Our flight-test group writes camera navigation software and flies from its own field. We need a coaxial eight-rotor test drone that our own workshop can repair.

1. Supply 20 craft a year. Aim for EUR 2,500 each in parts and labour, with no budget for tooling.
2. Carry the cameras below, plus 0.5 kg strapped underneath. Take-off mass must stay under 4 kg, and full thrust must be at least twice the loaded weight.
3. Fly for 12 minutes at 520 W on our stock pack: 22.2 V, 6 Ah, 138 x 68 x 44 mm, 830 g. The pack is changed on the field between flights.
4. Stay within 620 x 620 mm with the blades turning, and within 350 mm of height.
5. Carry two of our 19 mm square cameras (M2 side screws) looking ahead. Carry one 32 mm square survey camera (holes on 28 mm) looking 30 degrees below the horizon.
6. Carry our 85 x 56 mm computer (holes on 58 x 49 mm, 5 V, 8 W). It must also run with the rotors stopped, outdoors, in dry air up to 35 °C.
7. Nobody may be able to connect the battery the wrong way round, or to push a lead into a power socket of higher voltage than its own.
8. Land by itself at 0.5 m/s as routine. A 2 m/s landing on one foot should not break the craft.
9. A broken arm or motor must be replaceable in our workshop without scrapping the rest of the frame.

## Design

## What the loaded craft asks of its rotors

I budget 2.7 kg for the craft. With 0.5 kg of payload the weight is 3.2 x 9.81 = 31.4 N. Twice that is 63 N, or about 16 N from each coaxial pair.

Energy sets the propeller size. At 520 W, 12 minutes takes 104 Wh of the pack's 133 Wh. Hover power rises roughly as the diameter falls, so 7 inch blades would need about 520 x 9/7 = 670 W and empty the pack. Ten inch blades, 127 mm in radius, would need longer and softer arms, because the nose's nearest corner is 122 mm from a front motor axis. I choose 9 x 4.5 inch, three blades.

The motor axes stand at x = ±140 and y = ±163 mm. Front and rear discs are 52 mm apart, and the front tips clear the nose by nearly 8 mm. The swept outline is 508 x 554 mm.

## Torque, current and the 90 A plug

All eight rotors are direct-driven by 2808 outrunners of 800 KV, which give 60/(2π x 800) = 11.9 mN m per ampere.

| State | Torque per rotor | Available |
|---|---|---|
| Loaded hover | 0.25 x 31.4/108 = 0.073 N m | 0.15 N m continuous |
| 11,000 rpm, 27 N a pair | 0.25 N m, 21 A | 35 A in the motor, 55 A per controller channel |

The battery plug is rated at 90 A, so the flight controller holds the total there. I estimate 9,500 rpm on all eight at that current. Thrust is then 108 x (9,500/11,000)² = 81 N, or 2.6 times the loaded weight. Torque is about 0.19 N m, above the continuous rating, so this is for short climbs only.

Each rotor runs in two 5 x 8 x 2.5 mm bearings. The lower rotor's thrust pushes its shaft collar onto a bearing, while the upper rotor's pulls on the shaft's clip.

## Where the battery goes, and what the frame is

| Choice | Taken | Alternative, and why it loses |
|---|---|---|
| Battery | On top, under a strap | Beneath the belly (z = 108 mm), pack and pad would hang to 62 mm, take the payload's place and cover the range sensor |
| Frame | Four arms between two plates | A one-piece cross is scrapped by one broken arm |
| Sheet | Phenolic laminate | Carbon is far stiffer, but costs several times as much, conducts beside open boards and screens aerials |
| Shells | Sintered nylon | Moulds cannot be paid back at 20 a year |

One 20 mm hook-and-loop strap holds the pack, and a 10 mm one its plug. Cable ties there would have to be cut at each change, with a blade beside lithium cells. Down the deck's slope the pack pulls with 0.83 x 9.81 x sin 10° = 1.4 N. At a friction of 0.5 its rubber pads hold 4 N by its weight alone. The rear motor leads have a tie of their own, which passes under the pack between the two pads.

The price aim decides the sheet and the shells. The laminate costs stiffness, so I check the arms first.

## Arms that slide into a key

An arm is 10 mm thick and 20 mm wide, with its root clamped between 3 mm plates. A 10 mm centre key has a pocket for each root, with 0.1 mm of play on each side.

The front arm is the longer. At its outer root bolt the stress is at most 27 x 166/(16.8 x 10²/6) = 16 MPa, against about 100 MPa for the laminate.

Stiffness is the weak side. With a modulus of 7 GPa and 160 mm free, the tip rises 27 x 160³/(3 x 7,000 x 1,667) = 3.2 mm at full thrust. With 131 g of motors and propellers on the end, that puts the first bending mode at 40 Hz or a little below. Hover is near 100 Hz, so the rotors run through this mode at every start.

The upper motor is screwed to the arm and the lower one to a 5 mm plate. Four bolts join plate and arm. The 5 mm pockets in the arm take both motors' screw heads, 3.3 mm together.

## Cameras in front, air through the body

The survey camera sits in a cup at the back of a round intake pointing 30 degrees down. Air enters around its lens. The two 19 mm cameras sit above, tilted 10 degrees up because the craft leans forward in flight.

With the rotors stopped, about 18 W is released inside. Two 40 mm fans in the tail move 22 m³/h unobstructed. If 5 m³/h gets through, the air warms by 18/(1.2 x 1,005 x 0.00139) = 11 K. The computer's 4 K/W heat sink adds 32 K.

The compass lies low in the chin, away from the battery leads. The satellite receiver lies under the hood. Fences set both headings.

## Materials and processes

| Pieces | Material | Process | What it asks of the shape |
|---|---|---|---|
| Plates, key, arms, motor plates | Phenolic laminate, 2 to 10 mm | Routed | Flat outlines, rounded inner corners |
| Struts | Glass-fibre epoxy tube, 8 mm square, 1.5 mm wall | Sawn, front pair drilled | Straight lengths |
| Nose, tail, tray, belly, landing frame, camera housing, socket bracket, capacitor cradle | PA12 | Sintered | Openings that let the powder out, 3.6 mm holes for M3 |
| Camera cup | PETG | Filament printed | A flat flange to print on |
| Battery pads | EPDM | Laser-cut | Constant thickness |
| Power board | FR4, four heavy copper layers | Etched and soldered | Wide supply paths |

Motors, propellers, controllers, radios, fans, plugs and fasteners are bought.

## Supply that is hard to cross

Every XT90 half is keyed, with plus at its square end. The power board feeds two four-channel controllers, each through its own 80 A fuse. Its 5 V sockets are two-pole JST XH, its 12 V sockets three-pole PH and the 22.2 V socket two-pole PH. On this board, no lead's plug fits a socket of higher voltage than its own. The flight controller's 22.2 V lead is soldered to it and unplugs at the power board only, because a JST SH inlet would also take the controller's 5 V leads.

The motor leads run in braided sleeves above and below each arm, and rise through notches at the waist. The craft's power inlet sits in a bracket that passes the plug's pull to the top plate.

## Legs

Four struts are bonded between the belly and one landing frame. The rear struts lean more, so they are worst under a steady load. With twice the loaded weight on one rear foot, taken as free, the stress is 63 x cos 40.5° x 146/72.3 = 97 MPa. That is the limit of phenolic tube.

A 2 m/s landing on that foot would put an estimated 145 MPa into a phenolic strut. The same energy in a shorter front strut gives 145 x √(146/122) = 159 MPa. All four are therefore glass-fibre tube, which costs more but stands about 400 MPa. Carbon would screen the receiver on the left rear one. Glass fibre is also stiffer, about 25 GPa against 7, so the blow grows to 159 x √(25/7) = 300 MPa and puts 300 x 72.3 = 21,700 N mm into a nylon socket. On the socket's 14 mm square round its 8.4 mm bore, without its webs, that is 21,700/398 = 55 MPa, more than the nylon stands.

Two loops under the belly take 20 mm straps for the load; two straps of 400 mm, not in the model yet, go in the box. At five times its weight the load pulls with 25 N. On one loop that is 25 x 21/4/(20 x 2.5²/6) = 6 MPa, against about 45 MPa for the nylon. The range sensor's pod stops the load in front and keeps it out of the beam.

## Order of assembly and service

1. Screw each motor to its arm or plate, then join the pairs, which hide their own screws.
2. Join bottom plate, key and middle plate with the stack screws half a turn slack. Slide in and bolt the arms, then tighten.
3. Build up the controllers, soldering the lower board's leads before the upper goes on. Solder the flight controller's 22.2 V lead to it, then add the top plate and its boards.
4. Screw on the landing gear. Slide on the wired nose and tail, plug in their leads from above and close the top with the battery tray.
5. Fit radio and battery, check the spin directions, unplug the battery, then fit the propellers.

To change an arm, the gear comes off to reach the bolts, and the tray, both shells and the top plate come off to unsolder the leads. For the lower motor's leads the upper controller is lifted too, with its capacitor cut free of the cradle's silicone.

## Check against the brief

| Need | Verdict |
|---|---|
| 1. Price | Not costed; parts and labour have to be added up against EUR 2,500 before release. Phenolic sheet, sintered shells and bought electronics serve it, and there are no moulds |
| 2. Mass under 4 kg | Not shown until the wiring is counted, and over the budget: the drawn pieces come to about 2.87 kg, or 3.37 kg loaded, which leaves 0.63 kg for the wiring; to be weighed with it |
| 2. 0.5 kg underneath | To be tested; the lift is there, and two loops under the belly take the load's straps. Toward the rear only the straps' grip keeps the load from slipping; if it fails, the belly needs a stop there |
| 2. Twice the weight in thrust | 2.6 times by estimate on the budget, and 81/(3.37 x 9.81) = 2.45 times on the drawn pieces before wiring; to be tested |
| 3. 12 minutes | To be tested; needs 78% of the pack at 520 W. If that is the hover at 3.2 kg, 3.37 kg takes 520 x (3.37/3.2)^1.5 = 562 W, or 84%, before wiring |
| 3. Pack change on the field | To be timed; two hook-and-loop straps, one over the pack and one round its plug, open by hand. The hold of the single strap over the pack has to be tested in hard turns |
| 4. Size | Met: 508 x 554 mm, about 290 mm high over the battery leads |
| 5. Cameras | Met: two of 19 mm on M2 side screws look ahead, one of 32 mm on 28 mm holes looks 30 degrees down |
| 6. Computer at 35 °C | To be tested; about 78 °C at the module in shade, and more in the sun. The buyer has to give the module's limit; above it, a larger heat sink or more air is needed |
| 7. Connections | Met: keyed plugs at the battery, a kind of socket for each voltage on the power board, and a soldered 22.2 V lead on the flight controller |
| 8. Landing at 0.5 m/s | To be tested |
| 8. 2 m/s on one foot | Missed by the sum. The glass-fibre struts should stand the estimated 300 MPa, but their nylon sockets, reckoned without their webs, reach 55 MPa against about 45; they need thicker walls, then drops to prove them |
| 9. Arm or motor change | Met, but it needs soldering and most of the covers off |

Two more points stay open. The arms' 40 Hz mode must be looked at in the first run-ups; if it builds up, the arms must be thicker. The centre of mass lies an estimated 11 mm behind the rotors' centre. A load midway between its two loops hangs 27 mm behind that centre and makes it (2.7 x 11 + 0.5 x 27)/3.2 = 13.5 mm. Sliding the pack 24 mm forward recovers 0.83 x 24/2.7 = 7 mm, or 6 mm with the load. Thin tail walls and a landing frame hollowed at the rear help too.

The model below has no stronger sockets than a phenolic tube would need. They hold up its release until their walls are thickened and 2 m/s drops on a front and on a rear foot have proved them with the stiffer tube.

design.py (build123d, millimetres) builds the pieces and their assembly, and ends with product, the parts list, where each made piece names the folder of its shop programs. Part 1 of 3:

FILE: design.py
"""Coaxial eight-rotor test drone. The nose points to -x, the craft's left side to -y."""
import functools
import math

from build123d import *


def sin(a): return math.sin(math.radians(a))
def cos(a): return math.cos(math.radians(a))
def tan(a): return math.tan(math.radians(a))


def aimed(origin, z, toward):
    """A plane with this normal, whose x leans as near to a given way as it can."""
    return Plane(origin, x_dir=Vector(z).cross(Vector(toward)).cross(Vector(z)), z_dir=z)


LOW = (Align.CENTER, Align.CENTER, Align.MIN)
HIGH = (Align.CENTER, Align.CENTER, Align.MAX)
SIDES = (-1, 1)  # left, right

# ---------------------------------------------------------------- rotor layout
AX, AY = 140, 163  # motor axes from the centre
STATIONS = [("front left", -1, -1), ("front right", -1, 1), ("rear left", 1, -1), ("rear right", 1, 1)]
ARM_ANGLE = {-1: 52, 1: 60}  # front and rear arms, from the long axis
BLADE_ANGLE = [52, 30, 81, 22, 3, 37, 4, 1]  # upper four, then lower four
PAIR_THRUST = 27  # newtons from two rotors at 11,000 rpm
SPIN = [1, -1, -1, 1, -1, 1, 1, -1]  # seen from above, 1 anticlockwise

# ---------------------------------------------------------------- motor 2808 and propeller 9 x 4.5 x 3
BELL_D, BELL_Z, BELL_TOP, SEAT_Z, SEAT_D = 34, 8.3, 20.5, 23, 13
BASE_R, BASE_T, TUBE_D, TUBE_TOP = 13, 4, 11, 17.5
MOTOR_PCD = 19  # four M3, the standard face of 28 mm motors
STATOR_D, STATOR_Z, STATOR_H, SLOTS, POLES, AIR_GAP = 28, 8.5, 8, 12, 14, 0.5
SHAFT_D, SHAFT_TOP, COLLAR_Z = 5, 37.5, 18.6  # the nut clamps propeller and bell on the collar
BEARING_D, BEARING_T, BEARING_Z = 8, 2.5, (2, 15)  # MR85ZZ
CLIP_Z, CLIP_T = 1.2, 0.7  # DIN 6799 size 4
PROP_PITCH, HUB_D, HUB_T, PROP_NUT_H = 114.3, 14, 8, 5  # a low nut: one full thread of the shaft stands out of its locking ring
BLADE = [(5, 8, 30, 3.4, 0), (13, 13, 32, 2.6, 0), (24, 19, 31, 2.1, 0.5), (40, 22, None, 1.8, 1), (60, 20.5, None, 1.5, 1),
         (80, 17, None, 1.2, 0.5), (98, 12.5, None, 0.9, -0.5), (109, 8.5, None, 0.7, -1.5), (114, 3.5, None, 0.5, -3)]  # radius, chord, angle, thickness, sweep

# ---------------------------------------------------------------- frame
M2_HOLE, M25_HOLE, M3_HOLE, CLINCH_HOLE, INSERT_HOLE = 2.3, 2.7, 3.2, 4.2, 3
PRINTED_M2, PRINTED_M3 = 2.5, 3.6  # clearance holes that outlast the printer's 0.25
ARM_Z, ARM_T, ARM_W, ARM_NECK = 128, 10, 20, 48
ARM_L = {-1: 197, 1: 181}  # motor axis to root
ARM_BOLTS = {-1: (166, 190), 1: (151, 174)}
ARM_SLOTS, ARM_SLOT = (38, 58, 106, 126), (13, 6)  # lightening slots under the sleeves
PAD_R, PAD_W, PAD_CORNER, PAD_BOLT, PAD_T, PAD_HOLE = 22.5, 39, 14.5, (25, 31.5), 5, 8
HEAD_POCKET = (6.5, 5)  # takes the screw heads of both motors
PLATE_T, PLATE_W, TOP_T, STANDOFF_L = 3, 37, 2, 30
KEY_X, KEY_W, KEY_WINDOW, KEY_PLAY, ROOT_R = (-35, 65), 40, (17, 0, 44, 20), 0.1, 3  # the centre key between the arms' roots
BOTTOM_Z, MIDDLE_Z = ARM_Z - PLATE_T, ARM_Z + ARM_T
FLOOR_Z = MIDDLE_Z + PLATE_T
TOP_Z = FLOOR_Z + STANDOFF_L
UPPER_Z = TOP_Z + TOP_T


def both(points):
    """Each point on the left and on the right."""
    return [(p[0], s * p[1], *p[2:]) for p in points for s in SIDES]


def outline(half):
    """A closed outline from its half on one side of the X axis."""
    return [(x, -y) for x, y in half] + [(x, y) for x, y in reversed(half)]


def on_arm(end, along):
    return (end * (AX - along * cos(ARM_ANGLE[end])), AY - along * sin(ARM_ANGLE[end]))


NUT_BOLTS = both([on_arm(-1, ARM_BOLTS[-1][0]), on_arm(-1, ARM_BOLTS[-1][1]), on_arm(1, ARM_BOLTS[1][1])])
REAR_POSTS = both([on_arm(1, ARM_BOLTS[1][0])])
NOSE_POSTS, WAIST_POSTS, TRAY_NUTS = both([(-72, 24)]), both([(-14, 32.5)]), both([(74, 32)])
CHIN_SCREWS, TAIL_SCREWS = both([(-89, 31)]), both([(93, 11)])
BELLY_SCREWS = both([(-53, 22), (-2, 29), (44, 29), (76, 16)])
STACK_X, STACK_PITCH, STACK_SCREW_L = 20, 30.5, 40  # the standard square of controller boards
STACK_SCREWS = both([(STACK_X + s * STACK_PITCH / 2, STACK_PITCH / 2) for s in SIDES])
CRADLE_X, CRADLE_W, CRADLE_FOOT, CRADLE_SCREWS = (60, 75), 13.4, (29, 3), both([(71, 10.5)])  # holds the two capacitors
FC_X = -5  # on the top plate, under the tray
FC_SCREWS = both([(FC_X + s * STACK_PITCH / 2, STACK_PITCH / 2) for s in SIDES])
FC_SOCKETS = {"satellite": (-15.5, -5.5), "compass": (-15.5, 5.5), "computer": (-5.5, -15.5), "radio": (5.5, -15.5),
              "range": (-5.5, 15.5), "receiver": (5.5, 15.5), "usb": (15.5, -5.5)}  # JST SH, upright, one for each unit
FC_SUPPLY, FC_PAD = (15.5, 5.5), (1.6, 3, 0.5)  # the 22.2 V lead is soldered to two pads, 1 to each side of this place
COMPUTER_X, COMPUTER = -110, (85, 56)  # front edge; a carrier board with holes on 58 x 49
MODULE_X, MODULE, SINK_H = 31.5, (55, 40, 4.7), 15  # its compute module and heat sink
COMPUTER_SOCKETS = {"left camera": (81, -19.5), "video": (81, -6.5), "survey camera": (81, 6.5), "right camera": (81, 19.5),
                    "serial": (70, -14), "supply": (70, -1), "aerials": (70, 13)}  # JST GH, XH and U.FL, upright; the rear row takes the shells' leads
FC_SOCKET, COMPUTER_SOCKET = (4.5, 9, 4), (4.5, 9, 4.5)
SUPPLY_SOCKET = (5.75, 7.4, 7)  # the computer's 5 V inlet, JST B2B-XH-A, 3 A
COMPUTER_SCREWS = both([(COMPUTER_X + 3.5, 24.5), (COMPUTER_X + 3.5 + 58, 24.5)])
POWER_X, POWER, POWER_CORNER, POWER_PITCH, BOARD_T, BOARD_LIFT = 47, (64, 50), 3, (56, 42), 1.6, 5
POWER_SCREWS = both([(POWER_X + s * POWER_PITCH[0] / 2, POWER_PITCH[1] / 2) for s in SIDES])
POWER_PADS = {"J1": (4, -6, 4.2), "J2": (4, 6, 4.2), "J3": (25, -2.5, 3.4), "J9": (25, 5, 3.4), "J10": (25, -11, 3.4), "J11": (25, 12.5, 3.4)}  # x, y, hole: plus and minus of battery, upper and lower controller
POWER_PLUGS = {"J4": (-16, -21, "+12V"), "J5": (-16, 21, "+5V"), "J6": (-3, -21, "+5V"), "J7": (-3, 21, "+5V"), "J8": (10, -21, "+12V"), "J12": (19, 21, "FLIGHT")}  # x, y, rail
RAIL_SOCKETS = {"+5V": ("XH", 2, 2.5), "+12V": ("PH", 3, 2), "FLIGHT": ("PH", 2, 2)}  # JST series, poles, pitch: no lead's plug enters a socket of a higher voltage
BOARD_Z = UPPER_Z + BOARD_LIFT
BRACKET_Y, BRACKET_W, BRACKET_FOOT = -30.5, 10, 4  # the power socket's bracket
BRACKET_SIDE = [(-3.5, 0), (-3.5, 37.4), (9, 37.4), (18, 19), (44, BRACKET_FOOT), (56, BRACKET_FOOT), (56, 0)]  # x, height
BRACKET_SCREWS = [(21, BRACKET_Y), (50, BRACKET_Y)]
NECK_X, NECK_Z, DUCT_WALL, COLLAR_L, COLLAR_PLAY = (-3.5, 7.4), (195.4, 210.4), 1.7, 5, 0.15  # its duct through the tray's window
BOTTOM_OUTLINE = [(-76, 25.5), (-95, 25.5), (-95, 36.5), (72, 36.5), (84, 19), (100, 17)]
MIDDLE_OUTLINE = [(-68, 16), (-78, 19), (-78, 30), (-55, PLATE_W), (-4, PLATE_W), (2, 24), (40, 24), (47, PLATE_W), (71, PLATE_W), (78, 26)]  # the motor leads rise through the notch in each side
TOP_OUTLINE = [(-112, 29), (-30, 29), (-21, 36.5), (79, 36.5), (79, 16), (46, 16)]  # open to the rear, so that it comes off past the controllers' leads
BOTTOM_WINDOWS = [(-57, 0, 24, 20), KEY_WINDOW, (76, 0, 14, 16)]  # x, y, length, width
MIDDLE_WINDOWS = [(-49, 0, 24, 22), KEY_WINDOW]
TOP_WINDOWS = [(-68, 0, 70, 34), (12, 0, 56, 21), (FC_X, 23, 22, 8.4)]
NUT_H, SPACERS, DAMPER_D, DAMPER_FLANGE, DAMPER_HOLE = 1.5, (3, 10), 6, 2.5, 4  # press nut, the stack's spacers, the flight controller's grommets
ESC_Z = (FLOOR_Z + NUT_H + SPACERS[0], FLOOR_Z + NUT_H + sum(SPACERS) + BOARD_T)
FC_Z = UPPER_Z + NUT_H + DAMPER_FLANGE
CAN_D, CAN_L, CAN_Z = 10, 20, BOARD_T + 1.4  # a capacitor in the standard radial can of 10 x 20, and its axis above its board
ESC_SIDE, ESC_TAB, FC_SIDE = 44, (8, 24), 37

# ---------------------------------------------------------------- skin: corners are x, half width, z
WALL, GAP = 2, 0.3
TAIL_WALL = 1.6  # a light tail brings the centre of mass forward
SLIDE_PLAY = 0.6  # a shell's height is set by the bottom plate alone, and it clears the other plates by this
NOSE_X, NOSE_Z, BROW_LEAN, CHIN_LEAN = -146, 159, 40, 30
BATTERY, BATTERY_X, DECK_Z, DECK_SLOPE, PAD_THICK = (138, 68, 44), 41, 217.5, 10, 2
SEAM_Z, SEAM_DROP, TRAY_FRONT, TRAY_REAR, TRAY_W = 195, 9, -27, 79, 38.5
CHIN_REAR, TAIL_FRONT, TAIL_FLOOR, SKIRT_Z = -62, 84, 122.6, FLOOR_Z + SLIDE_PLAY


def brow(w, z, back=0): return (NOSE_X + (z - NOSE_Z) * tan(BROW_LEAN) + back, w, z)
def chin(w, z): return (NOSE_X + (NOSE_Z - z) * tan(CHIN_LEAN), w, z)
def deck(x, w, down=0): return (x, w, DECK_Z - (x - BATTERY_X) * tan(DECK_SLOPE) - down)
def seam(x, w, up=0): return (x, w, SEAM_Z - x * SEAM_DROP / TRAY_REAR + up)


SKULL = [brow(35, 159), brow(38, 174), brow(28, 208), (-99, 34, 201), (-126, 42, 170), chin(35, 116), (-117, 39, 115), chin(23, 91),
         (CHIN_REAR, 23, 97), (CHIN_REAR, 39, 115), (-101, 44, 170), (CHIN_REAR, 42, 166), (-77, 39, 188), (CHIN_REAR, 38, 185), (CHIN_REAR, 30, 193)]
HOOD = [brow(29, 198, 1), brow(23, 226.5, 1), (-60, 26, 229), (-15, 29, 229), (-15, 33, 185), (-84, 31, 185)]
VISOR = [(-111, 17, 230), (-111, 17, 227), (-90, 25, 225), (-90, 25, 228), (-74, 21, 230.3), (-74, 21, 225)]
WAIST = [(-72, 37, 130), (-72, 37, 178), (-72, 29, 190), (-30, 39, 198), (-30, 40.5, 183), (-30, 39.5, 130), (10, 39, 198), (10, 40.5, 183), (10, 39.5, 130)]
EYEBROW = [(-98, 41, 170), (-66, 40, 174), (-66, 46.5, 163), (-38, 46, 160), (-36, 38, 168), (-19, 38, 160), (-24, 45, 155), (-23, 44, 134), (-18, 38, 134), (-66, 39, 134)]
FLANK = [(-10, 39.5, 130), (-10, 40.5, 183), seam(-10, 39, 1), (84, 36, 200), (84, 42, 179), (134, 31, 193), (132, 37, 177), (80, 42, 157), (80, 40, 138),
         (145, 30, 132), (140, 32, 142), (122, 34, 129), (129, 29, TAIL_FLOOR), (80, 32, TAIL_FLOOR), (152, 32, 169)]
RUMP = [deck(70, 33), deck(112, 32), (137, 30, 199), (70, 38, 205), (138, 33, 196), (70, 39, 172), (132, 36, 172), (150, 31, 170), (144, 28, 160), (70, 36, 160)]
TRAY = [deck(TRAY_FRONT + GAP, 34.5), deck(TRAY_REAR + 10, 34.5), deck(TRAY_FRONT + GAP, TRAY_W, 6), deck(TRAY_REAR + 10, TRAY_W, 6), (TRAY_FRONT + GAP, TRAY_W, 175), (TRAY_REAR + 10, TRAY_W, 175)]
HOUSING = [(-142, 30, 202), (-100, 29, 200.5), (-157, 33, 188), (-156, 32, 170), (-145, 37.5, 158), (-133, 39.5, 174), (-110, 36, 160)]
BELLY = [(CHIN_REAR + GAP, 30, 135), (CHIN_REAR + GAP, 30, 117), (CHIN_REAR + GAP, 20, 108), (-40, 38, 135), (-40, 38, 119), (-40, 28, 108),
         (62, 38, 135), (62, 38, 119), (62, 28, 108), (TAIL_FRONT - 1, 24, 135), (TAIL_FRONT - 1, 24, 117), (78, 20, 108)]
POD = [(CHIN_REAR + GAP, 15, 114), (CHIN_REAR + GAP, 15, 83), (-32, 15, 83), (-24, 15, 114)]
BELLY_Z, POD_X, POD_FLOOR = 108, -47, 83 + WALL
LOOP_X, LOOP_L, LOOP_W, LOOP_T, LOOP_GAP = (-10, 64), 21, 20, 2.5, 4  # loops for the load's 20 mm straps, behind the range sensor
MOUTH = Plane(chin(0, 126.5), x_dir=(0, 1, 0), z_dir=(cos(CHIN_LEAN), 0, sin(CHIN_LEAN)))  # z runs into the nose
MOUTH_R, THROAT_R, LIP_R, MOUTH_DEPTH, LIP_T, CUP_SCREW_R = 36.5, 33, 25.5, 16, 6, 29
CUP_DEPTH, CUP_FLANGE, SURVEY_DEPTH, SURVEY_PITCH = 32, 2.4, 38, 28
EYE_Y, EYE_X, EYE_Z, EYE_TILT, EYE_W, EAR_T = 14, -134, 186, 10, 19, 3  # two 19 mm cameras
EYE_SLOT = (15, 26, 185.5)  # width, height, middle
HOUSING_FRONT_SCREWS, HOUSING_TOP_SCREWS = both([(-140, 30.5, 171)]), both([(-118, 24.5, 196)])  # faces of their inserts
TOP_WINDOW, SHELF_Z = [(24, 209), (20.5, 224)], 207
HOOD_SEAM = [(-86, 218), (-83, 197), (-58, 197), (-58, 198), (-82, 198), (-85, 218)]  # groove down and along each side of the hood
TEMPLE, RELIEF = [(-81, 194), (-75, 186), (-64, 188)], 0.6  # a sunk facet below it; the depth of all such facets
SATELLITE_X, SATELLITE, COMPASS_AT, COMPASS = -80, 20, (-76, 0, 100), 16  # the compass lies in the chin, 130 from the battery's leads
VIDEO_AT, VIDEO, FENCE = (113, 0, 125.5), 22, (1.5, 2)  # the video transmitter in the tail; wall and height of the fence round a module
HOUSING_SCOOP, HOUSING_REAR = (-154, 33.5, 170, 3.5), -112  # x, y, floor, radius
CHEEK_WINDOW = (-56, 174, 16, 21)  # x, z, length, height
ARCH = [(-61, 130), (-61, 153), (-52, 157), (-36, 155), (-30, 130)]  # recess over each front arm
CABLE_NOTCH = [(-3, 135), (-3, 143), (18, 156), (40, 156), (52, 135)]
FLANK_FIELD = [(40, 172), (54, 163), (60, 152), (67, 148), (78, 149), (77, 159), (126, 177), (80, 181), (70, 179), (62, 184), (40, 186)]  # sunk field above the fan's cheek
TRAY_WAIST = [(-12, 209), (20, 205), (20, 235), (-12, 235)]  # the tray's side steps in ahead of the strap
SCOOP, SCOOP_FLARE = (60, 166, 16, 20, 39), 8  # x, z, length, height, half width at its floor
FAN_X, FAN_Z, FAN_Y, FAN_S, FAN_T, FAN_P, FAN_BORE, FAN_HUB = 101, 158, 26, 40, 10, 32, 37.4, 21  # a 40 mm fan behind each round opening
FAN_RECESS, FAN_WALL = [(93, 161), (124, 173), (121, 138), (97, 137)], 5
LUG_L, LUG_IN, LUG_HOLE, POST_D, SPIGOT_D, LEAD_IN = 11, 5.1, 6.9, 8, 6.4, 0.6  # the tray's posts pin the shells' lugs
LUG_T, TRAY_SCREWS = 3, [(x, y, seat) for posts, seat in ((WAIST_POSTS, 200), (TRAY_NUTS, 203)) for x, y in posts]
POWER_WINDOW = (-8, 8, 211)  # from x, to x, top
SMA_NUT = 2
STUB = Plane((137, 0, 127.3), x_dir=(0, 1, 0), z_dir=(sin(30), 0, -cos(30)))  # the video antenna leaves the tail here

# ---------------------------------------------------------------- landing gear
STRUT, STRUT_WALL, STRUT_R, STRUT_PLAY = 8, 1.5, 0.5, 0.2  # the play is the epoxy's bond line on each face
STRUT_FOOT = {-1: (-96, 94), 1: (182, 56)}  # where each strut's axis meets the floor
STRUT_HEADING, STRUT_RISE = {-1: 35, 1: 7}, {-1: 53, 1: 40.5}
STRUT_START, STRUT_L, PIN_AT, PIN_D, PIN_HOLE = 10, {-1: 138, 1: 161}, 22, 2, 2.1
SOCKET, TOWER_TOP, FRONT_SOCKET_AT = 14, {-1: 35, 1: 37}, 122
RAIL_Z, FOOT_H = (1.5, 12.5), {-1: 14, 1: 13}
FOOT = {-1: [(-86, 74), (-109.5, 93.5), (-100, 106), (-75, 95)], 1: [(166, 66.5), (195, 63.5), (195, 41), (166, 41)]}
TOWER, GUSSET_Z = {-1: SOCKET, 1: 16}, 9  # side of each foot's socket, and where it sinks into the rail
GUSSET = {-1: ((7, 7), (15, 8)), 1: ((8, 14), (14, 12))}  # its heel and toe, outward and inward
GEAR_OUTLINE = [(-36, 36), (-54, 54), (-86, 74.5), (-92, 90), (-79, 95), (170, 65.5), (170, 41.5), (138, 41.5)]
GEAR_WINDOW = [(-26, 78), (125, 59)]
POCKET_X, POCKET_WALL, POCKET_RIBS = (10, 158), 2.5, (45, 80, 115)  # the rear is hollow from below, which brings the centre of mass forward
REAR_SOCKET = (155, 173)  # along the strut: its socket runs on beyond the block, behind the rear tie, and is 25 deep in all
FRONT_WEB = [(-21, 51, 95), (-36, 29, 111), (-14, 29, 109), (-36, 32, 130)]
REAR_BLOCK = [(x, y, z) for x in (54, 80) for y, z in ((26, 129), (38.5, 129), (50, 116), (50, 95), (34, 95), (26, 109))]

# ---------------------------------------------------------------- what is strapped and tied on
STRAP_X, STRAP_W, STRAP_T, BUCKLE_Z = 34, 20, 1.5, 217
ALARM = (22, 26, 11)
RADIO = (54, 34, 15)
RADIO_AT = aimed((-55.5, -39, 209), (0.2, -0.87, 0.46), (0.46, -0.33, -0.82))
SMA_Y, KNUCKLE, ROD_L, ROD_WAY = -10, 19, 175, (-0.8, 0.6, 0.02)
PLUG, PLUG_PINS, PIN_R = (21, 10.5), 11, 2.25  # XT90
PLUS, MINUS = -1, 1  # on every XT90 plus lies at the square end and minus at the bevelled one
PLUG_L, NOSE_L, SHROUD_T, PIN_PLUG_L, CAP_L = 22, 11, 1, 18, 10  # the socket half and its nose; the pin half with its shroud; the cap over the solder cups
BATTERY_PLUG_AT = aimed((-86.5, -13.5, 266.5), (-0.87, 0, 0.49), (-0.2, -0.9, -0.37))  # the mouth of each shroud
CRAFT_PLUG_AT = aimed((-29, -63, 221), (0.83, 0.26, -0.5), (-0.5, 0, -0.83))  # a finger passes between this plug and the radio
WRAP_SEAM, WRAP_MOUTH, BALANCE_SLIT = -50, (44, 30), (-64, 3, 3, 44)  # the battery's sleeve: its seam, its open end, and where the balance wires leave
FRONT_TIE_X, RAIL_TIE_X = -18, -5
TAPE_AT, TAPE_W, SLEEVE_D, LEAD_D = {-1: 80, 1: 92}, 25, 5, 5
BATTERY_AT = Location((BATTERY_X, 0, DECK_Z), (0, DECK_SLOPE, 0))
BATTERY_PADS, BATTERY_PAD_L = (-33.5, 45.5), 45  # their middles along the deck; the rear tie passes between them


# ================================================================ helpers
def core(corners, inset, mirrored=True):
    """The faceted body through these corners and their mirror images, with every facet set in."""
    with BuildPart() as body:
        ConvexPolyhedron(both(corners) if mirrored else corners)
        for plane in [Plane(facet).offset(-inset) for facet in body.faces()]:
            split(bisect_by=plane, keep=Keep.BOTTOM)
    return body.part


def skin(corners, radius=WALL, mirrored=True):
    """The same body at full size, with rounded edges."""
    with BuildPart() as body:
        add(core(corners, radius, mirrored))
        offset(amount=radius, kind=Kind.ARC)
    return body.part


def slab(x0, x1, y0, y1, z0, z1, mode=Mode.ADD):
    with BuildPart() as block:
        with Locations(((x0 + x1) / 2, (y0 + y1) / 2, (z0 + z1) / 2)):
            Box(abs(x1 - x0), abs(y1 - y0), abs(z1 - z0))
    return block.part


def rounded(points, radius):
    with BuildSketch() as shape:
        Polygon(*points, align=None)
        fillet(shape.vertices(), radius)
    return shape.sketch


def across(shape, y0, y1):
    """A side view's shape (x, z) drawn out from y0 to y1, on the left and on the right."""
    with BuildPart() as prisms:
        for s in SIDES:
            with BuildSketch(Plane.XZ.offset(-s * y0)):
                add(shape)
            extrude(amount=y1 - y0, dir=(0, s, 0))
    return prisms.part


def side_window(x, z, length, height, radius):
    with BuildSketch() as shape:
        with Locations((x, z)):
            RectangleRounded(length, height, radius)
    return shape.sketch


def sunk(points, *bodies, depth=RELIEF):
    """What is taken from both sides of these bodies to sink a facet of this outline."""
    with BuildPart() as layer:
        add(across(rounded(points, 0.3), 20, 55))
        for body in bodies:
            add(core(body, depth), mode=Mode.SUBTRACT)
    return layer.part


def module_seat(place, side, depth, entry=0):
    """A level pad whose fence sets a taped module's place and heading; it is open toward +x or -x where the module slides in."""
    wall, height = FENCE
    with BuildPart() as seat:
        with Locations(Location(place) * Pos(0, 0, height)):
            Box(side + 2 * (GAP + wall), side + 2 * (GAP + wall), depth + height, align=HIGH)
            with Locations((0, 0, 0), (entry * side / 2, 0, 0)):
                Box(side + 2 * GAP, side + 2 * GAP, height, align=HIGH, mode=Mode.SUBTRACT)
    return seat.part


def at_height(points, z):
    return [(x, y, z) for x, y in points]


def facing(point, way):
    """A place whose z points this way: for a screw, from its seat toward its head."""
    return Plane(origin=point, z_dir=way).location


def arm_place(end, side):
    """On the underside of an arm at the motor's axis, x toward the root."""
    heading = math.degrees(math.atan2(-side * sin(ARM_ANGLE[end]), -end * cos(ARM_ANGLE[end])))
    return Location((end * AX, side * AY, ARM_Z), (0, 0, heading))


def foot_plane(end, side):
    """On the floor at a strut's axis, x toward the body."""
    x, y = STRUT_FOOT[end]
    return Plane((x, side * y, 0), x_dir=(-end * cos(STRUT_HEADING[end]), -side * sin(STRUT_HEADING[end]), 0), z_dir=(0, 0, 1))


def strut_plane(end, side):
    """The same point, z up the strut, x level across it."""
    foot = foot_plane(end, side)
    return Plane(foot.origin, x_dir=foot.y_dir, z_dir=foot.x_dir * cos(STRUT_RISE[end]) + Vector(0, 0, sin(STRUT_RISE[end])))


def square_on(plane, along, side):
    return [plane.from_local_coords((a * side / 2, b * side / 2, along)) for a in SIDES for b in SIDES]


def lead_in(plane, mouth, inward):
    """The chamfer at the mouth of a strut's socket."""
    return ConvexPolyhedron([*square_on(plane, mouth + inward, STRUT), *square_on(plane, mouth - inward, STRUT + 3)], mode=Mode.PRIVATE)


# ================================================================ routed frame
def motor_holes():
    return [(MOTOR_PCD / 2 * cos(a), MOTOR_PCD / 2 * sin(a)) for a in (45, 135, 225, 315)]


def pad_holes():
    return both([(s * PAD_BOLT[0] / 2, PAD_BOLT[1] / 2) for s in SIDES])


def arm_blank(end):
    with BuildPart() as arm:
        with BuildSketch() as plan:
            with BuildLine():
                ThreePointArc((-PAD_CORNER, PAD_W / 2), (-PAD_R, 0), (-PAD_CORNER, -PAD_W / 2))
                Polyline(*outline([(-PAD_CORNER, PAD_W / 2), (PAD_CORNER + 1, PAD_W / 2), (ARM_NECK, ARM_W / 2), (ARM_L[end], ARM_W / 2)]))
            make_face()
            fillet(plan.vertices().filter_by_position(Axis.X, ARM_NECK - 1, ARM_NECK + 1), 60)
            fillet(plan.vertices().filter_by_position(Axis.X, 0, PAD_CORNER + 2), 12)
            fillet(plan.vertices().filter_by_position(Axis.X, -PAD_CORNER - 1, 0), 4)
            fillet(plan.vertices().group_by(Axis.X)[-1], ROOT_R)
            with Locations(*[(x, 0) for x in ARM_SLOTS]):
                SlotOverall(*ARM_SLOT, mode=Mode.SUBTRACT)
            Circle(PAD_HOLE / 2, mode=Mode.SUBTRACT)
        extrude(amount=ARM_T)
        with Locations(*pad_holes(), *[(x, 0) for x in ARM_BOLTS[end]]):
            Hole(M3_HOLE / 2)
        with Locations(*[Location((x, y, 0), (180, 0, 0)) for x, y in motor_holes()]):
            CounterBoreHole(M3_HOLE / 2, HEAD_POCKET[0] / 2, HEAD_POCKET[1])
    return arm.part


def make_front_arm():
    return arm_blank(-1)


def make_rear_arm():
    return arm_blank(1)


def make_motor_plate():
    with BuildPart() as plate:
        with BuildSketch() as plan:
            with BuildLine():
                for s in SIDES:
                    ThreePointArc((s * PAD_CORNER, PAD_W / 2), (s * PAD_R, 0), (s * PAD_CORNER, -PAD_W / 2))
                    Line((-PAD_CORNER, s * PAD_W / 2), (PAD_CORNER, s * PAD_W / 2))
            make_face()
            fillet(plan.vertices(), 4)
            Circle(PAD_HOLE / 2, mode=Mode.SUBTRACT)
        extrude(amount=PAD_T)
        with Locations(*pad_holes(), *motor_holes()):
            Hole(M3_HOLE / 2)
    return plate.part


def make_centre_key():
    """Spaces the two plates and takes the root of each arm in a pocket, so that an arm slides in and stays for its bolts"""
    with BuildPart() as key:
        with BuildSketch() as plan:
            with Locations((sum(KEY_X) / 2, 0)):
                Rectangle(KEY_X[1] - KEY_X[0], KEY_W)
            with Locations(*[Pos(0, 0, -ARM_Z) * arm_place(end, side) * Pos(ARM_L[end] + KEY_PLAY, 0) for _, end, side in STATIONS]):
                RectangleRounded(3 * ARM_W, ARM_W + 2 * KEY_PLAY, ROOT_R + KEY_PLAY, align=(Align.MAX, Align.CENTER), mode=Mode.SUBTRACT)
            corners = [v for axis in (Axis.X, Axis.Y) for k in (0, -1) for v in plan.vertices().group_by(axis, tol_digits=3)[k]]
            fillet(corners, 1.5)  # leads the arms in
            with Locations(KEY_WINDOW[:2]):
                RectangleRounded(*KEY_WINDOW[2:], 4, mode=Mode.SUBTRACT)
        extrude(amount=ARM_T)
        with Locations(*STACK_SCREWS):
            Hole(M3_HOLE / 2)
    return key.part


def centre_plate(half, thickness, windows, screws, nuts):
    with BuildPart() as plate:
        with BuildSketch():
            add(rounded(outline(half), 4))
            for x, y, length, width in windows:
                with Locations((x, y)):
                    RectangleRounded(length, width, 4, mode=Mode.SUBTRACT)
        extrude(amount=thickness)
        with Locations(*screws):
            Hole(M3_HOLE / 2)
        with Locations(*nuts):
            Hole(CLINCH_HOLE / 2)
    return plate.part


def make_bottom_plate():
    return centre_plate(BOTTOM_OUTLINE, PLATE_T, BOTTOM_WINDOWS, NUT_BOLTS + REAR_POSTS + STACK_SCREWS, CHIN_SCREWS + TAIL_SCREWS + BELLY_SCREWS)


def make_middle_plate():
    return centre_plate(MIDDLE_OUTLINE, PLATE_T, MIDDLE_WINDOWS, REAR_POSTS + NOSE_POSTS + WAIST_POSTS, NUT_BOLTS + STACK_SCREWS + CRADLE_SCREWS)


def make_top_plate():
    return centre_plate(TOP_OUTLINE, TOP_T, TOP_WINDOWS, REAR_POSTS + NOSE_POSTS + WAIST_POSTS, TRAY_NUTS + BRACKET_SCREWS + FC_SCREWS + COMPUTER_SCREWS + POWER_SCREWS)


def strut(end):
    with BuildPart() as tube:
        with BuildSketch():
            RectangleRounded(STRUT, STRUT, STRUT_R)
            Rectangle(STRUT - 2 * STRUT_WALL, STRUT - 2 * STRUT_WALL, mode=Mode.SUBTRACT)
        extrude(amount=STRUT_L[end])
    return tube.part


def make_front_strut():
    with BuildPart() as tube:
        add(strut(-1))
        with Locations(Plane.YZ.shift_origin((0, 0, PIN_AT - STRUT_START))):
            Hole(PIN_HOLE / 2)
    return tube.part


def make_rear_strut():
    return strut(1)


# ================================================================ printed shells
def lugs(points, body):
    """Tabs that grow from this body's wall and slide over the top plate, with a ramp at each end, for the spigots of the tray's posts."""
    (x, y), low = points[-1], UPPER_Z + SLIDE_PLAY
    with BuildSketch() as side:
        with Locations((x, low + LUG_T / 2)):
            Rectangle(LUG_L, LUG_T)
        chamfer(side.vertices().group_by(Axis.Y)[0], 2 * LEAD_IN)
    with BuildPart() as tabs:
        add(across(side.sketch, y - LUG_IN, 50))
        add(core(body, WALL / 2), mode=Mode.INTERSECT)
        with Locations(*at_height(points, low + LUG_T)):
            CounterSinkHole(LUG_HOLE / 2, (LUG_HOLE + LEAD_IN) / 2, counter_sink_angle=90)
    return tabs.part


def cup_screws():
    return [(CUP_SCREW_R * cos(a), CUP_SCREW_R * sin(a)) for a in (90, 210, 330)]


@functools.cache
def make_nose_shell():
    inside = core(SKULL, WALL / 2)
    with BuildPart() as fittings:
        with BuildSketch(Plane(MOUTH.origin, x_dir=MOUTH.x_dir, z_dir=-MOUTH.y_dir)):  # wall of the round intake
            Polygon((0, 0), (MOUTH_R + WALL, 0), (THROAT_R + WALL, MOUTH_DEPTH), (THROAT_R, MOUTH_DEPTH + LIP_T), (0, MOUTH_DEPTH + LIP_T), align=None)
        revolve(axis=Axis(MOUTH.origin, MOUTH.z_dir))
        with Locations(*at_height(CHIN_SCREWS, BOTTOM_Z - 1)):  # bosses with a lead-in for the bottom plate
            Cylinder(5, 34, align=HIGH)
            Cone(5, 4, 1, align=LOW)
        add(module_seat(COMPASS_AT, COMPASS, 8))
        with Locations(*[facing(p, (1, 0, 0)) for p in HOUSING_FRONT_SCREWS]):
            Cylinder(3.4, 12, align=LOW)
        add(inside, mode=Mode.INTERSECT)
    with BuildPart() as shelf:  # for the satellite receiver
        add(slab(-110, -66, -35, 35, SHELF_Z - WALL, SHELF_Z))
        add(module_seat((SATELLITE_X, 0, SHELF_Z), SATELLITE, 1, entry=1))
        add(core(HOOD, WALL / 2), mode=Mode.INTERSECT)
    with BuildPart() as seams:
        add(sunk(HOOD_SEAM, HOOD))
        ConvexPolyhedron(both(SKULL), mode=Mode.SUBTRACT)
        add(sunk(TEMPLE, SKULL, HOOD, WAIST))
    ear = [brow(0, 170, 1)[::2], (EYE_X - 4, 178), (EYE_X - 5, 190), (EYE_X, 193), brow(0, 194, 1)[::2]]
    with BuildPart() as nose:
        for body in (SKULL, WAIST, HOOD):
            add(skin(body))
        add(skin(VISOR, 1))
        add([ConvexPolyhedron([(x, s * y, z) for x, y, z in EYEBROW], mode=Mode.PRIVATE) for s in SIDES])
        for body in (SKULL, WAIST, HOOD):
            add(core(body, WALL), mode=Mode.SUBTRACT)
        add(slab(-GAP, 20, -60, 60, 100, 240), mode=Mode.SUBTRACT)  # seam to the tail
        add(slab(TRAY_FRONT, 20, -60, 60, SEAM_Z, 240), mode=Mode.SUBTRACT)  # seat of the tray
        add(slab(CHIN_REAR + 0.1, 20, -60, 60, 100, SKIRT_Z), mode=Mode.SUBTRACT)  # clear of the arms
        add(slab(-80, -50, -PLATE_W - 0.4, PLATE_W + 0.4, BOTTOM_Z - SLIDE_PLAY, SKIRT_Z), mode=Mode.SUBTRACT)  # the plates pass here
        add(across(rounded(ARCH, 4), 41, 55), mode=Mode.SUBTRACT)
        add(across(side_window(*CHEEK_WINDOW, 4), 30, 55), mode=Mode.SUBTRACT)
        add(seams.part, mode=Mode.SUBTRACT)
        add(fittings.part)
        add(shelf.part)
        add(lugs(WAIST_POSTS, WAIST))
        with BuildSketch(Plane(MOUTH.origin, x_dir=MOUTH.x_dir, z_dir=-MOUTH.y_dir)):  # the intake, with the seat of the camera cup
            flare = (MOUTH_R - THROAT_R) / MOUTH_DEPTH
            Polygon((0, -5), (MOUTH_R + 5 * flare, -5), (THROAT_R, MOUTH_DEPTH), (LIP_R + 0.6, MOUTH_DEPTH), (LIP_R, MOUTH_DEPTH + 0.6), (LIP_R, CUP_DEPTH), (0, CUP_DEPTH), align=None)
        revolve(axis=Axis(MOUTH.origin, MOUTH.z_dir), mode=Mode.SUBTRACT)
        with BuildSketch(Plane.YZ.offset(-115)):  # window under the visor
            add(rounded([(-w, z) for w, z in TOP_WINDOW] + TOP_WINDOW[::-1], 2.5))
        extrude(amount=30, mode=Mode.SUBTRACT)
        for s in SIDES:  # openings behind the two cameras
            add(slab(-140, -112, s * (EYE_Y - EYE_W / 2 - 0.3), s * (EYE_Y + EYE_W / 2), 173, 190), mode=Mode.SUBTRACT)
        add(across(rounded(ear, 1), EYE_Y + EYE_W / 2, EYE_Y + EYE_W / 2 + EAR_T))
        with BuildSketch(Plane.XZ):
            add(rounded(ear, 1))
        extrude(amount=EYE_Y - EYE_W / 2 - 0.3, both=True)
        with Locations(*[facing(p, (1, 0, 0)) for p in HOUSING_FRONT_SCREWS]):
            Cylinder(3.2, 8, align=LOW)
            Cylinder(INSERT_HOLE / 2, 6, align=LOW, mode=Mode.SUBTRACT)
        with Locations(*HOUSING_TOP_SCREWS):
            Cylinder(3.2, 9, align=HIGH)
            Cylinder(INSERT_HOLE / 2, 6, align=HIGH, mode=Mode.SUBTRACT)
        with Locations(facing((EYE_X, 0, EYE_Z), (0, 1, 0))):
            Cylinder(PRINTED_M2 / 2, 60, mode=Mode.SUBTRACT)
        with Locations(MOUTH.offset(MOUTH_DEPTH)), Locations(*cup_screws()):
            Cylinder(INSERT_HOLE / 2, LIP_T + 1, align=LOW, mode=Mode.SUBTRACT)
        with Locations(*[facing(p, (0, 0, -1)) for p in at_height(CHIN_SCREWS, BOTTOM_Z - 40)]):
            CounterBoreHole(PRINTED_M3 / 2, 3.2, 34, 41)
    return nose.part


@functools.cache
def make_camera_housing():
    face = Plane(brow(0, NOSE_Z, -0.4), z_dir=(-cos(BROW_LEAN), 0, sin(BROW_LEAN)))
    with BuildPart() as bosses:
        with Locations(*[facing(p, (-1, 0, 0)) for p in HOUSING_FRONT_SCREWS]):
            Cylinder(3.6, 20, align=LOW)
        with Locations(*HOUSING_TOP_SCREWS):
            Cylinder(3.6, 8, align=LOW)
        with Locations(*both([(*HOUSING_SCOOP[:2], HOUSING_SCOOP[2] - 1.5)])):
            Cylinder(HOUSING_SCOOP[3] + 1.5, 25, align=LOW)
        add(core(HOUSING, 0.8), mode=Mode.INTERSECT)
    with BuildPart() as housing:
        add(skin(HOUSING, 1))
        add(core(HOUSING, 1.8), mode=Mode.SUBTRACT)
        add(bosses.part)
        split(bisect_by=face, keep=Keep.TOP)
        split(bisect_by=Plane.YZ.offset(HOUSING_REAR), keep=Keep.BOTTOM)  # a land in place of a feather edge
        with Locations(*both([HOUSING_SCOOP[:3]])):
            Cylinder(HOUSING_SCOOP[3], 30, align=LOW, mode=Mode.SUBTRACT)
        with BuildSketch(Plane.YZ.offset(-140)):
            with Locations(*[(s * EYE_Y, EYE_SLOT[2]) for s in SIDES]):
                SlotOverall(EYE_SLOT[1], EYE_SLOT[0], rotation=90)
        extrude(amount=-25, mode=Mode.SUBTRACT)
        with Locations(*[facing((x - 24.5, y, z), (-1, 0, 0)) for x, y, z in HOUSING_FRONT_SCREWS]):
            CounterBoreHole(PRINTED_M2 / 2, 2.3, 20, 25)
        with Locations(*[(x, y, z + 12.5) for x, y, z in HOUSING_TOP_SCREWS]):
            CounterBoreHole(PRINTED_M2 / 2, 2.3, 10, 13)
    return housing.part


def survey_screws():
    return both([(s * SURVEY_PITCH / 2, SURVEY_PITCH / 2) for s in SIDES])


def make_camera_cup():
    """Carries the survey camera at the back of the intake, and lets the cooling air in. Its inside is"""
    rim = LIP_R - 0.3
    with BuildPart() as cup:
        with BuildSketch(Plane.XZ):
            Polygon((rim - WALL, MOUTH_DEPTH - CUP_FLANGE), (THROAT_R - 0.4, MOUTH_DEPTH - CUP_FLANGE), (THROAT_R - 0.4, MOUTH_DEPTH), (rim, MOUTH_DEPTH), (rim, CUP_DEPTH - 1), (rim - 1, CUP_DEPTH),
                    (8, CUP_DEPTH), (8, CUP_DEPTH - WALL), (rim - WALL, CUP_DEPTH - WALL), align=None)
        revolve(axis=Axis.Z)
        with Locations(*at_height(survey_screws(), CUP_DEPTH)):
            Cylinder(2.8, SURVEY_DEPTH - CUP_DEPTH, align=LOW)
        with Locations(*at_height(survey_screws(), SURVEY_DEPTH)):
            Hole(0.85, 6.5)
        with BuildSketch(Plane.XY.offset(CUP_DEPTH)):
            with PolarLocations(16, 4):
                SlotOverall(16, 9, rotation=90)
        extrude(amount=-WALL, mode=Mode.SUBTRACT)
        with Locations(*at_height(cup_screws(), MOUTH_DEPTH)):
            Hole(PRINTED_M2 / 2, 3)
    return cup.part


def tray_room(grow):
    """All that lies above the sloping seam, ahead of the tail's rump."""
    with BuildPart() as room:
        with BuildSketch(Plane.XZ):
            Polygon((TRAY_FRONT - 5, SEAM_Z), (0, SEAM_Z), seam(TRAY_REAR + grow, 0)[::2], (TRAY_REAR + grow, 250), (TRAY_FRONT - 5, 250), align=None)
        extrude(amount=60, both=True)
    return room.part


@functools.cache
def make_tail_shell():
    with BuildPart() as pads:  # flat seats of the two fans, each with a ledge and a stop
        for s in SIDES:
            add(slab(FAN_X - 21, FAN_X + 26, s * FAN_Y, s * 45, FAN_Z - 23, FAN_Z + 20))
            add(slab(TAIL_FRONT, FAN_X + 26, s * (FAN_Y - 4), s * FAN_Y, FAN_Z - 23, FAN_Z - FAN_S / 2 - GAP))
            add(slab(FAN_X + FAN_S / 2 + GAP, FAN_X + 26, s * (FAN_Y - 4), s * FAN_Y, FAN_Z - 23, FAN_Z + 20))
        add(across(side_window(SCOOP[0], SCOOP[1], SCOOP[2] + 7, SCOOP[3] + 7, 10), SCOOP[4] - 1.8, 45))
        with Locations(*at_height(TAIL_SCREWS, BOTTOM_Z)):  # bosses with a lead-in for the bottom plate
            Cone(6.5, 4.5, 1, align=HIGH)
        add(module_seat(VIDEO_AT, VIDEO, 2, entry=-1))
        add(core(FLANK, WALL / 2), mode=Mode.INTERSECT)
    with BuildPart() as tail:
        for body in (FLANK, RUMP):
            add(skin(body))
        for body in (FLANK, RUMP):
            add(core(body, TAIL_WALL), mode=Mode.SUBTRACT)
        add(pads.part)
        add(tray_room(GAP), mode=Mode.SUBTRACT)
        add(slab(-20, TRAY_REAR + GAP, -36.8, 36.8, 150, 210), mode=Mode.SUBTRACT)  # open under the tray
        add(slab(-20, GAP, -60, 60, 100, 240), mode=Mode.SUBTRACT)  # seam to the nose
        add(slab(-20, TAIL_FRONT, -60, 60, 100, SKIRT_Z), mode=Mode.SUBTRACT)  # clear of the arms
        add(across(rounded(CABLE_NOTCH, 3), 30, 55), mode=Mode.SUBTRACT)
        add(sunk(FLANK_FIELD, FLANK, RUMP), mode=Mode.SUBTRACT)
        for s in SIDES:  # a dish in each flank
            for grow in (0, SCOOP_FLARE):
                with BuildSketch(Plane.XZ.offset(s * (SCOOP[4] + grow / 2))):
                    add(side_window(SCOOP[0], SCOOP[1], SCOOP[2] + grow, SCOOP[3] + grow, 7 + grow / 2))
            loft(ruled=True, mode=Mode.SUBTRACT)
        add(across(rounded(FAN_RECESS, 2), FAN_Y + FAN_WALL, 55), mode=Mode.SUBTRACT)
        add(lugs(TRAY_NUTS, FLANK))
        with Locations(facing((FAN_X, 0, FAN_Z), (0, 1, 0))):
            Cylinder(FAN_BORE / 2, 2 * (FAN_Y + FAN_WALL + 1.5), mode=Mode.SUBTRACT)
        with Locations(*[facing((FAN_X + FAN_P / 2, s * (FAN_Y + FAN_WALL + 10), FAN_Z - FAN_P / 2), (0, s, 0)) for s in SIDES]):
            CounterBoreHole(PRINTED_M3 / 2, 3.1, 10.5, 16)
        with Locations(*at_height(TAIL_SCREWS, BOTTOM_Z + 1)):
            Hole(PRINTED_M3 / 2, 5)
        with Locations(STUB):  # flat seat of the antenna's socket
            Cylinder(6, 3.5, align=HIGH)
            Cylinder(6, 3, align=LOW, mode=Mode.SUBTRACT)
            Cylinder(3.5, 10, mode=Mode.SUBTRACT)
    return tail.part


@functools.cache
def make_battery_tray():
    with BuildPart() as ribs:
        with Locations(*[(x, y, seat - 4) for x, y, seat in TRAY_SCREWS]):
            Cylinder(5, 40, align=LOW)
        for x in (-14, 30, 74):  # stiffen the deck
            add(slab(x - 0.8, x + 0.8, -40, 40, deck(x, 0, 7)[2], 240))
        add(core(TRAY, WALL / 2), mode=Mode.INTERSECT)
    with BuildPart() as tray:
        add(skin(TRAY))
        add(core(TRAY, WALL), mode=Mode.SUBTRACT)
        add(ribs.part)
        add(tray_room(0), mode=Mode.INTERSECT)
        add(slab(TRAY_FRONT - 1, TRAY_FRONT + 3, -28, 28, 190, 218), mode=Mode.SUBTRACT)  # open to the hood
        add(sunk(TRAY_WAIST, TRAY) - slab(-20, 30, -34.5, 34.5, 200, 240), mode=Mode.SUBTRACT)
        shoulder = UPPER_Z + LUG_T + 2 * SLIDE_PLAY
        for x, y, seat in TRAY_SCREWS:  # each post stands on the top plate, with its spigot through a lug
            with BuildSketch(Plane.XZ.shift_origin((x, 0, 0)).offset(-y)):
                Polygon((0, UPPER_Z), (SPIGOT_D / 2 - GAP, UPPER_Z), (SPIGOT_D / 2, UPPER_Z + LEAD_IN), (SPIGOT_D / 2, shoulder), (POST_D / 2, shoulder), (POST_D / 2, seat - 2), (0, seat - 2), align=None)
            revolve(axis=Axis((x, y, 0), (0, 0, 1)))
            with Locations((x, y, seat + 40)):
                CounterBoreHole(PRINTED_M3 / 2, 3.1, 40, 70)
        add(slab(POWER_WINDOW[0], POWER_WINDOW[1], -45, -33, 190, POWER_WINDOW[2]), mode=Mode.SUBTRACT)
    return tray.part


def duct(grow):
    """The way of the two leads from the back of the power socket to the tray's window, grown by this much."""
    (x0, x1), (z0, z1), inset = NECK_X, NECK_Z, DUCT_WALL - grow
    half, y = (PLUG[0] / 2 - 1.5 + grow, PLUG[1] / 2 - 1.5 + grow), -TRAY_W - 2 * GAP
    back = [CRAFT_PLUG_AT.from_local_coords((a * half[0], b * half[1], PIN_PLUG_L + z)) for a in SIDES for b in SIDES for z in (0, 5 + grow / 2)]
    with BuildPart() as way:
        ConvexPolyhedron([*back, *[(x, y, z) for x in (x0 + inset, x1 - inset) for z in (z0 + inset, z1 - inset)]])
        add(slab(x0 + inset, x1 - inset, y, BRACKET_Y + BRACKET_W / 2, z0 + inset, z1 - inset))
    return way.part


def make_socket_bracket():
    """Holds the pin half of an XT90 pair in a keyed collar, and takes the plug's pull to the top plate"""
    with BuildPart() as bracket:
        with BuildSketch(Plane.XZ.offset(-BRACKET_Y)):
            Polygon(*[(x, UPPER_Z + z) for x, z in BRACKET_SIDE], align=None)
        extrude(amount=BRACKET_W / 2, both=True)
        add(duct(DUCT_WALL))
        with BuildSketch(CRAFT_PLUG_AT.offset(PIN_PLUG_L - COLLAR_L)):
            add(plug_section(-DUCT_WALL))
        extrude(amount=COLLAR_L + DUCT_WALL)
        with BuildSketch(CRAFT_PLUG_AT.offset(PIN_PLUG_L)):  # the socket is bonded in, against the collar's floor
            add(plug_section(-COLLAR_PLAY))
        extrude(amount=-PIN_PLUG_L, mode=Mode.SUBTRACT)
        add(duct(0), mode=Mode.SUBTRACT)
        with Locations(*at_height(BRACKET_SCREWS, UPPER_Z + BRACKET_FOOT + 25)):
            CounterBoreHole(PRINTED_M3 / 2, 3.2, 25, 30)
    return bracket.part

def make_capacitor_cradle():
    """Slides over both cans, which are bedded in it with silicone, so that their legs carry no load"""
    (x0, x1), (width, thick), axes = CRADLE_X, CRADLE_FOOT, [z + CAN_Z for z in ESC_Z]
    with BuildPart() as cradle:
        add(slab(x0, x1, -CRADLE_W / 2, CRADLE_W / 2, FLOOR_Z, axes[1] + 3))
        with BuildSketch(Plane.XY.offset(FLOOR_Z)):
            with Locations((CRADLE_SCREWS[0][0], 0)):
                SlotOverall(width, 2 * (x1 - CRADLE_SCREWS[0][0]) + 1, rotation=90)
        extrude(amount=thick)
        with Locations(*[facing((x0, 0, z), (1, 0, 0)) for z in axes]):
            Cylinder(CAN_D / 2 + 0.2, CAN_L, align=LOW, mode=Mode.SUBTRACT)
            Cone(CAN_D / 2 + 0.6, CAN_D / 2, LEAD_IN, align=LOW, mode=Mode.SUBTRACT)
        add(slab(x0, x1, -3, 3, *axes), mode=Mode.SUBTRACT)
        with Locations(*at_height(CRADLE_SCREWS, FLOOR_Z + thick)):
            Hole(PRINTED_M3 / 2)
    return cradle.part


def range_screws():
    return [(POD_X + s * 9, s * 9) for s in SIDES]


@functools.cache
def make_belly():
    with BuildPart() as sockets:
        for s in SIDES:
            way = strut_plane(-1, s)
            for corners in ([*square_on(way, FRONT_SOCKET_AT, SOCKET), *square_on(way, FRONT_SOCKET_AT + 45, SOCKET), *[(x, s * y, z) for x, y, z in FRONT_WEB]], [(x, s * y, z) for x, y, z in REAR_BLOCK]):
                add(skin(corners, 1, mirrored=False))
            add(skin([p for along in REAR_SOCKET for p in square_on(strut_plane(1, s), along, SOCKET)], 1, mirrored=False))
            add(lead_in(way, FRONT_SOCKET_AT, 1), mode=Mode.SUBTRACT)
    with BuildPart() as bosses:
        with Locations(*at_height(BELLY_SCREWS, BOTTOM_Z)):
            Cylinder(4.8, 20, align=HIGH)
        add(core(BELLY, WALL / 2), mode=Mode.INTERSECT)
    with BuildPart() as belly:
        for body in (BELLY, POD):
            add(skin(body))
        for body in (BELLY, POD):
            add(core(body, WALL), mode=Mode.SUBTRACT)
        add(sockets.part)
        for x in LOOP_X:  # a bar on two posts, for a strap of the load
            low, half = BELLY_Z - LOOP_GAP - LOOP_T, LOOP_L / 2
            add(slab(x - half - WALL, x + half + WALL, -LOOP_W / 2, LOOP_W / 2, low, low + LOOP_T))
            for s in SIDES:
                add(slab(x + s * half, x + s * (half + WALL), -LOOP_W / 2, LOOP_W / 2, low, BELLY_Z + WALL / 2))
        add(bosses.part)
        split(bisect_by=Plane.XY.offset(BOTTOM_Z), keep=Keep.BOTTOM)
        add(slab(FRONT_TIE_X - 3, FRONT_TIE_X + 3, -60, 60, BOTTOM_Z - 2, BOTTOM_Z), mode=Mode.SUBTRACT)  # way of the front tie
        for end in SIDES:
            for s in SIDES:
                with Locations(strut_plane(end, s).offset(STRUT_START + STRUT_L[end])):
                    Box(STRUT + 2 * STRUT_PLAY, STRUT + 2 * STRUT_PLAY, 45, align=HIGH, mode=Mode.SUBTRACT)
        with Locations(*[facing(p, (0, 0, -1)) for p in at_height(BELLY_SCREWS, BOTTOM_Z - 21)]):
            CounterBoreHole(PRINTED_M3 / 2, 3.1, 15, 22)
        with Locations(*at_height(NUT_BOLTS + REAR_POSTS, BOTTOM_Z)):  # room for the heads of the arm bolts
            Hole(3.3, 3.5)
        with Locations(*at_height(range_screws(), POD_FLOOR)):  # seat and windows of the range sensor
            Cylinder(2.8, 7, align=LOW)
        with Locations(*at_height(range_screws(), POD_FLOOR + 7)):
            Hole(0.85, 6.5)
        with Locations((POD_X - 4, 4, POD_FLOOR), (POD_X + 4, -4, POD_FLOOR)):
            Hole(4, 3)
        with Locations(*[facing((10, s * 33, 113), (0, s, -1)) for s in SIDES]):  # leads to the struts
            Cylinder(3.5, 12, mode=Mode.SUBTRACT)
    return belly.part


@functools.cache
def make_landing_frame():
    with BuildPart() as frame:
        with BuildSketch(Plane.XY.offset(RAIL_Z[0])) as plan:
            Polygon(*outline(GEAR_OUTLINE), align=None)
            fillet(plan.vertices().filter_by_position(Axis.X, -60, 145), 25)
            add(rounded(outline(GEAR_WINDOW), 20), mode=Mode.SUBTRACT)
        extrude(amount=RAIL_Z[1] - RAIL_Z[0])
        chamfer(frame.faces().sort_by(Axis.Z)[-1].edges(), 1.5)
        with BuildSketch(Plane.XY.offset(RAIL_Z[0])):
            add(plan.sketch_local)
            offset(amount=-POCKET_WALL)
            with Locations((sum(POCKET_X) / 2, 0)):
                Rectangle(POCKET_X[1] - POCKET_X[0], 300, mode=Mode.INTERSECT)
            with Locations(*[(x, 0) for x in POCKET_RIBS]):
                Rectangle(WALL, 300, mode=Mode.SUBTRACT)
        extrude(amount=RAIL_Z[1] - RAIL_Z[0] - POCKET_WALL, dir=(0, 0, 1), mode=Mode.SUBTRACT)
        for end in SIDES:
            reach = TOWER_TOP[end] / cos(STRUT_RISE[end]) - GUSSET_Z * tan(STRUT_RISE[end])
            heel = GUSSET_Z / tan(STRUT_RISE[end]) - TOWER[end] / 2 / sin(STRUT_RISE[end])
            for s in SIDES:
                foot, way = foot_plane(end, s), strut_plane(end, s)
                with BuildPart() as block:
                    with BuildSketch():
                        add(rounded([(x, s * y) for x, y in FOOT[end]][::-s], 2))
                    extrude(amount=FOOT_H[end], dir=(0, 0, 1))
                    fillet(block.faces().sort_by(Axis.Z)[-1].edges(), 1.5)
                    with Locations(foot), Locations((-12, 0, 0)):  # drain groove from the socket
                        Box(18, 5, 3, align=LOW, mode=Mode.SUBTRACT)
                gusset = [(x, s * end * y) for x, (outward, inward) in zip((heel, reach), GUSSET[end]) for y in (-outward, inward)]
                add(skin([*square_on(way, TOWER_TOP[end], TOWER[end]), *[foot.from_local_coords((x, y, GUSSET_Z)) for x, y in gusset]], 1, mirrored=False))  # the strut's socket
                with Locations(way):
                    Box(STRUT + 2 * STRUT_PLAY, STRUT + 2 * STRUT_PLAY, 2 * TOWER_TOP[end] + 10, mode=Mode.SUBTRACT)
                add(lead_in(way, TOWER_TOP[end], -1), mode=Mode.SUBTRACT)
        with Locations(*[strut_plane(-1, s).location * Location((0, 0, PIN_AT), (0, 90, 0)) for s in SIDES]):
            Cylinder(PIN_D / 2 + STRUT_PLAY, 30, mode=Mode.SUBTRACT)
    return frame.part


def make_battery_pad():
    with BuildPart() as pad:
        with BuildSketch():
            RectangleRounded(BATTERY_PAD_L, BATTERY[1] - 12, 4)  # lies between the tray's screws
        extrude(amount=PAD_THICK)
    return pad.part


def socket_pin(name, pin):
    """Where a pin of one of the power board's sockets stands: pin 1 is plus, the others are ground."""
    x, y, rail = POWER_PLUGS[name]
    _, poles, pitch = RAIL_SOCKETS[rail]
    return x + (pin - (poles + 1) / 2) * pitch, y


def make_power_board():
    with BuildPart() as board:
        with BuildSketch():
            RectangleRounded(*POWER, POWER_CORNER)
        extrude(amount=BOARD_T)
        with GridLocations(*POWER_PITCH, 2, 2):
            Hole(M25_HOLE / 2)
        for x, y, hole in POWER_PADS.values():
            with Locations((x, y)):
                Hole(hole / 2)
    return board.part


# ================================================================ bought: motor and propeller
def make_motor_base():
    with BuildPart() as base:
        with BuildSketch() as plan:
            Circle(7.5)
            for angle in (45, 135):
                SlotOverall(2 * BASE_R, 7, rotation=angle)
            with Locations((BASE_R / 2 + 1, 0)):  # the leads leave over this tongue
                Rectangle(BASE_R + 2, 6)
        extrude(amount=BASE_T)
        Cylinder(TUBE_D / 2, TUBE_TOP, align=LOW)
        Cylinder(BEARING_D / 2 - 0.6, TUBE_TOP, align=LOW, mode=Mode.SUBTRACT)
        Cylinder(5, BEARING_Z[0], align=LOW, mode=Mode.SUBTRACT)
        with Locations(*[(0, 0, z) for z in BEARING_Z]):
            Cylinder(BEARING_D / 2, BEARING_T, align=LOW, mode=Mode.SUBTRACT)
        with Locations(*at_height(motor_holes(), BASE_T)):
            Hole(1.5)
    return base.part


def make_motor_stator():
    with BuildPart() as stator:
        with BuildSketch(Plane.XY.offset(STATOR_Z)):
            Circle(STATOR_D / 2)
            Circle(STATOR_D / 2 - 1, mode=Mode.SUBTRACT)
            with PolarLocations(STATOR_D / 2, SLOTS, 180 / SLOTS):
                Rectangle(3, 1.6, mode=Mode.SUBTRACT)
            with PolarLocations(10, SLOTS):
                Rectangle(7, 2)
            Circle(7.5)
            Circle(TUBE_D / 2, mode=Mode.SUBTRACT)
        extrude(amount=STATOR_H)
    return stator.part


def make_motor_winding():
    with BuildPart() as coil:
        for radius, width in ((7.8, 3.6), (12.6, 6)):
            with BuildSketch(Plane.YZ.offset(radius)):
                with Locations((0, 12)):
                    RectangleRounded(width, 13.6, width / 2 - 0.3)
        loft()
        add(slab(7, 14, -1, 1, STATOR_Z, STATOR_Z + STATOR_H), mode=Mode.SUBTRACT)
    with BuildPart() as winding:
        with PolarLocations(0, SLOTS):
            add(coil.part)
        with Locations((0, 0, BASE_T + 0.6)):  # the turns that link the coils
            Cylinder(11, 1.6, align=LOW)
            Cylinder(9, 1.6, align=LOW, mode=Mode.SUBTRACT)
    return winding.part


def make_motor_bearing():
    with BuildPart() as bearing:
        Cylinder(BEARING_D / 2, BEARING_T, align=LOW)
        Hole(SHAFT_D / 2)
    return bearing.part


def make_motor_bell():
    r = BELL_D / 2
    with BuildPart() as bell:
        with BuildSketch(Plane.XZ):
            Polygon((r - 1, BELL_Z), (r, BELL_Z), (r, BELL_TOP - 1), (r - 1, BELL_TOP), (SEAT_D / 2 + 1, SEAT_Z - 1), (SEAT_D / 2, SEAT_Z), (SHAFT_D / 2, SEAT_Z), (SHAFT_D / 2, COLLAR_Z),
                    (3.6, COLLAR_Z), (SEAT_D / 2, 20), (r - 1, 19), align=None)
        revolve(axis=Axis.Z)
        with BuildSketch(Plane.XY.offset(18)):  # windows between three pairs of spokes
            Circle(r - 2)
            Circle(SEAT_D / 2 + 1.2, mode=Mode.SUBTRACT)
            with PolarLocations(11, 3), Locations((0, 2.2), (0, -2.2)):
                Rectangle(12, 1.8, mode=Mode.SUBTRACT)
        extrude(amount=6, mode=Mode.SUBTRACT)
        with BuildSketch(Plane.XY.offset(STATOR_Z)):  # the magnets
            Circle(r - 0.9)
            Circle(STATOR_D / 2 + AIR_GAP, mode=Mode.SUBTRACT)
            with PolarLocations(r - 2, POLES):
                Rectangle(4, 1.2, mode=Mode.SUBTRACT)
        extrude(amount=STATOR_H)
    return bell.part


def make_motor_shaft():
    r = SHAFT_D / 2
    with BuildPart() as shaft:
        with BuildSketch(Plane.XZ):
            Polygon((0, 0.3), (r - 0.02, 0.3), (r - 0.02, CLIP_Z), (2, CLIP_Z), (2, CLIP_Z + CLIP_T), (r - 0.02, CLIP_Z + CLIP_T), (r - 0.02, TUBE_TOP + 0.1),
                    (3.2, TUBE_TOP + 0.1), (3.2, COLLAR_Z), (r, COLLAR_Z), (r, SHAFT_TOP - 0.5), (r - 0.5, SHAFT_TOP), (0, SHAFT_TOP), align=None)
        revolve(axis=Axis.Z)
    return shaft.part
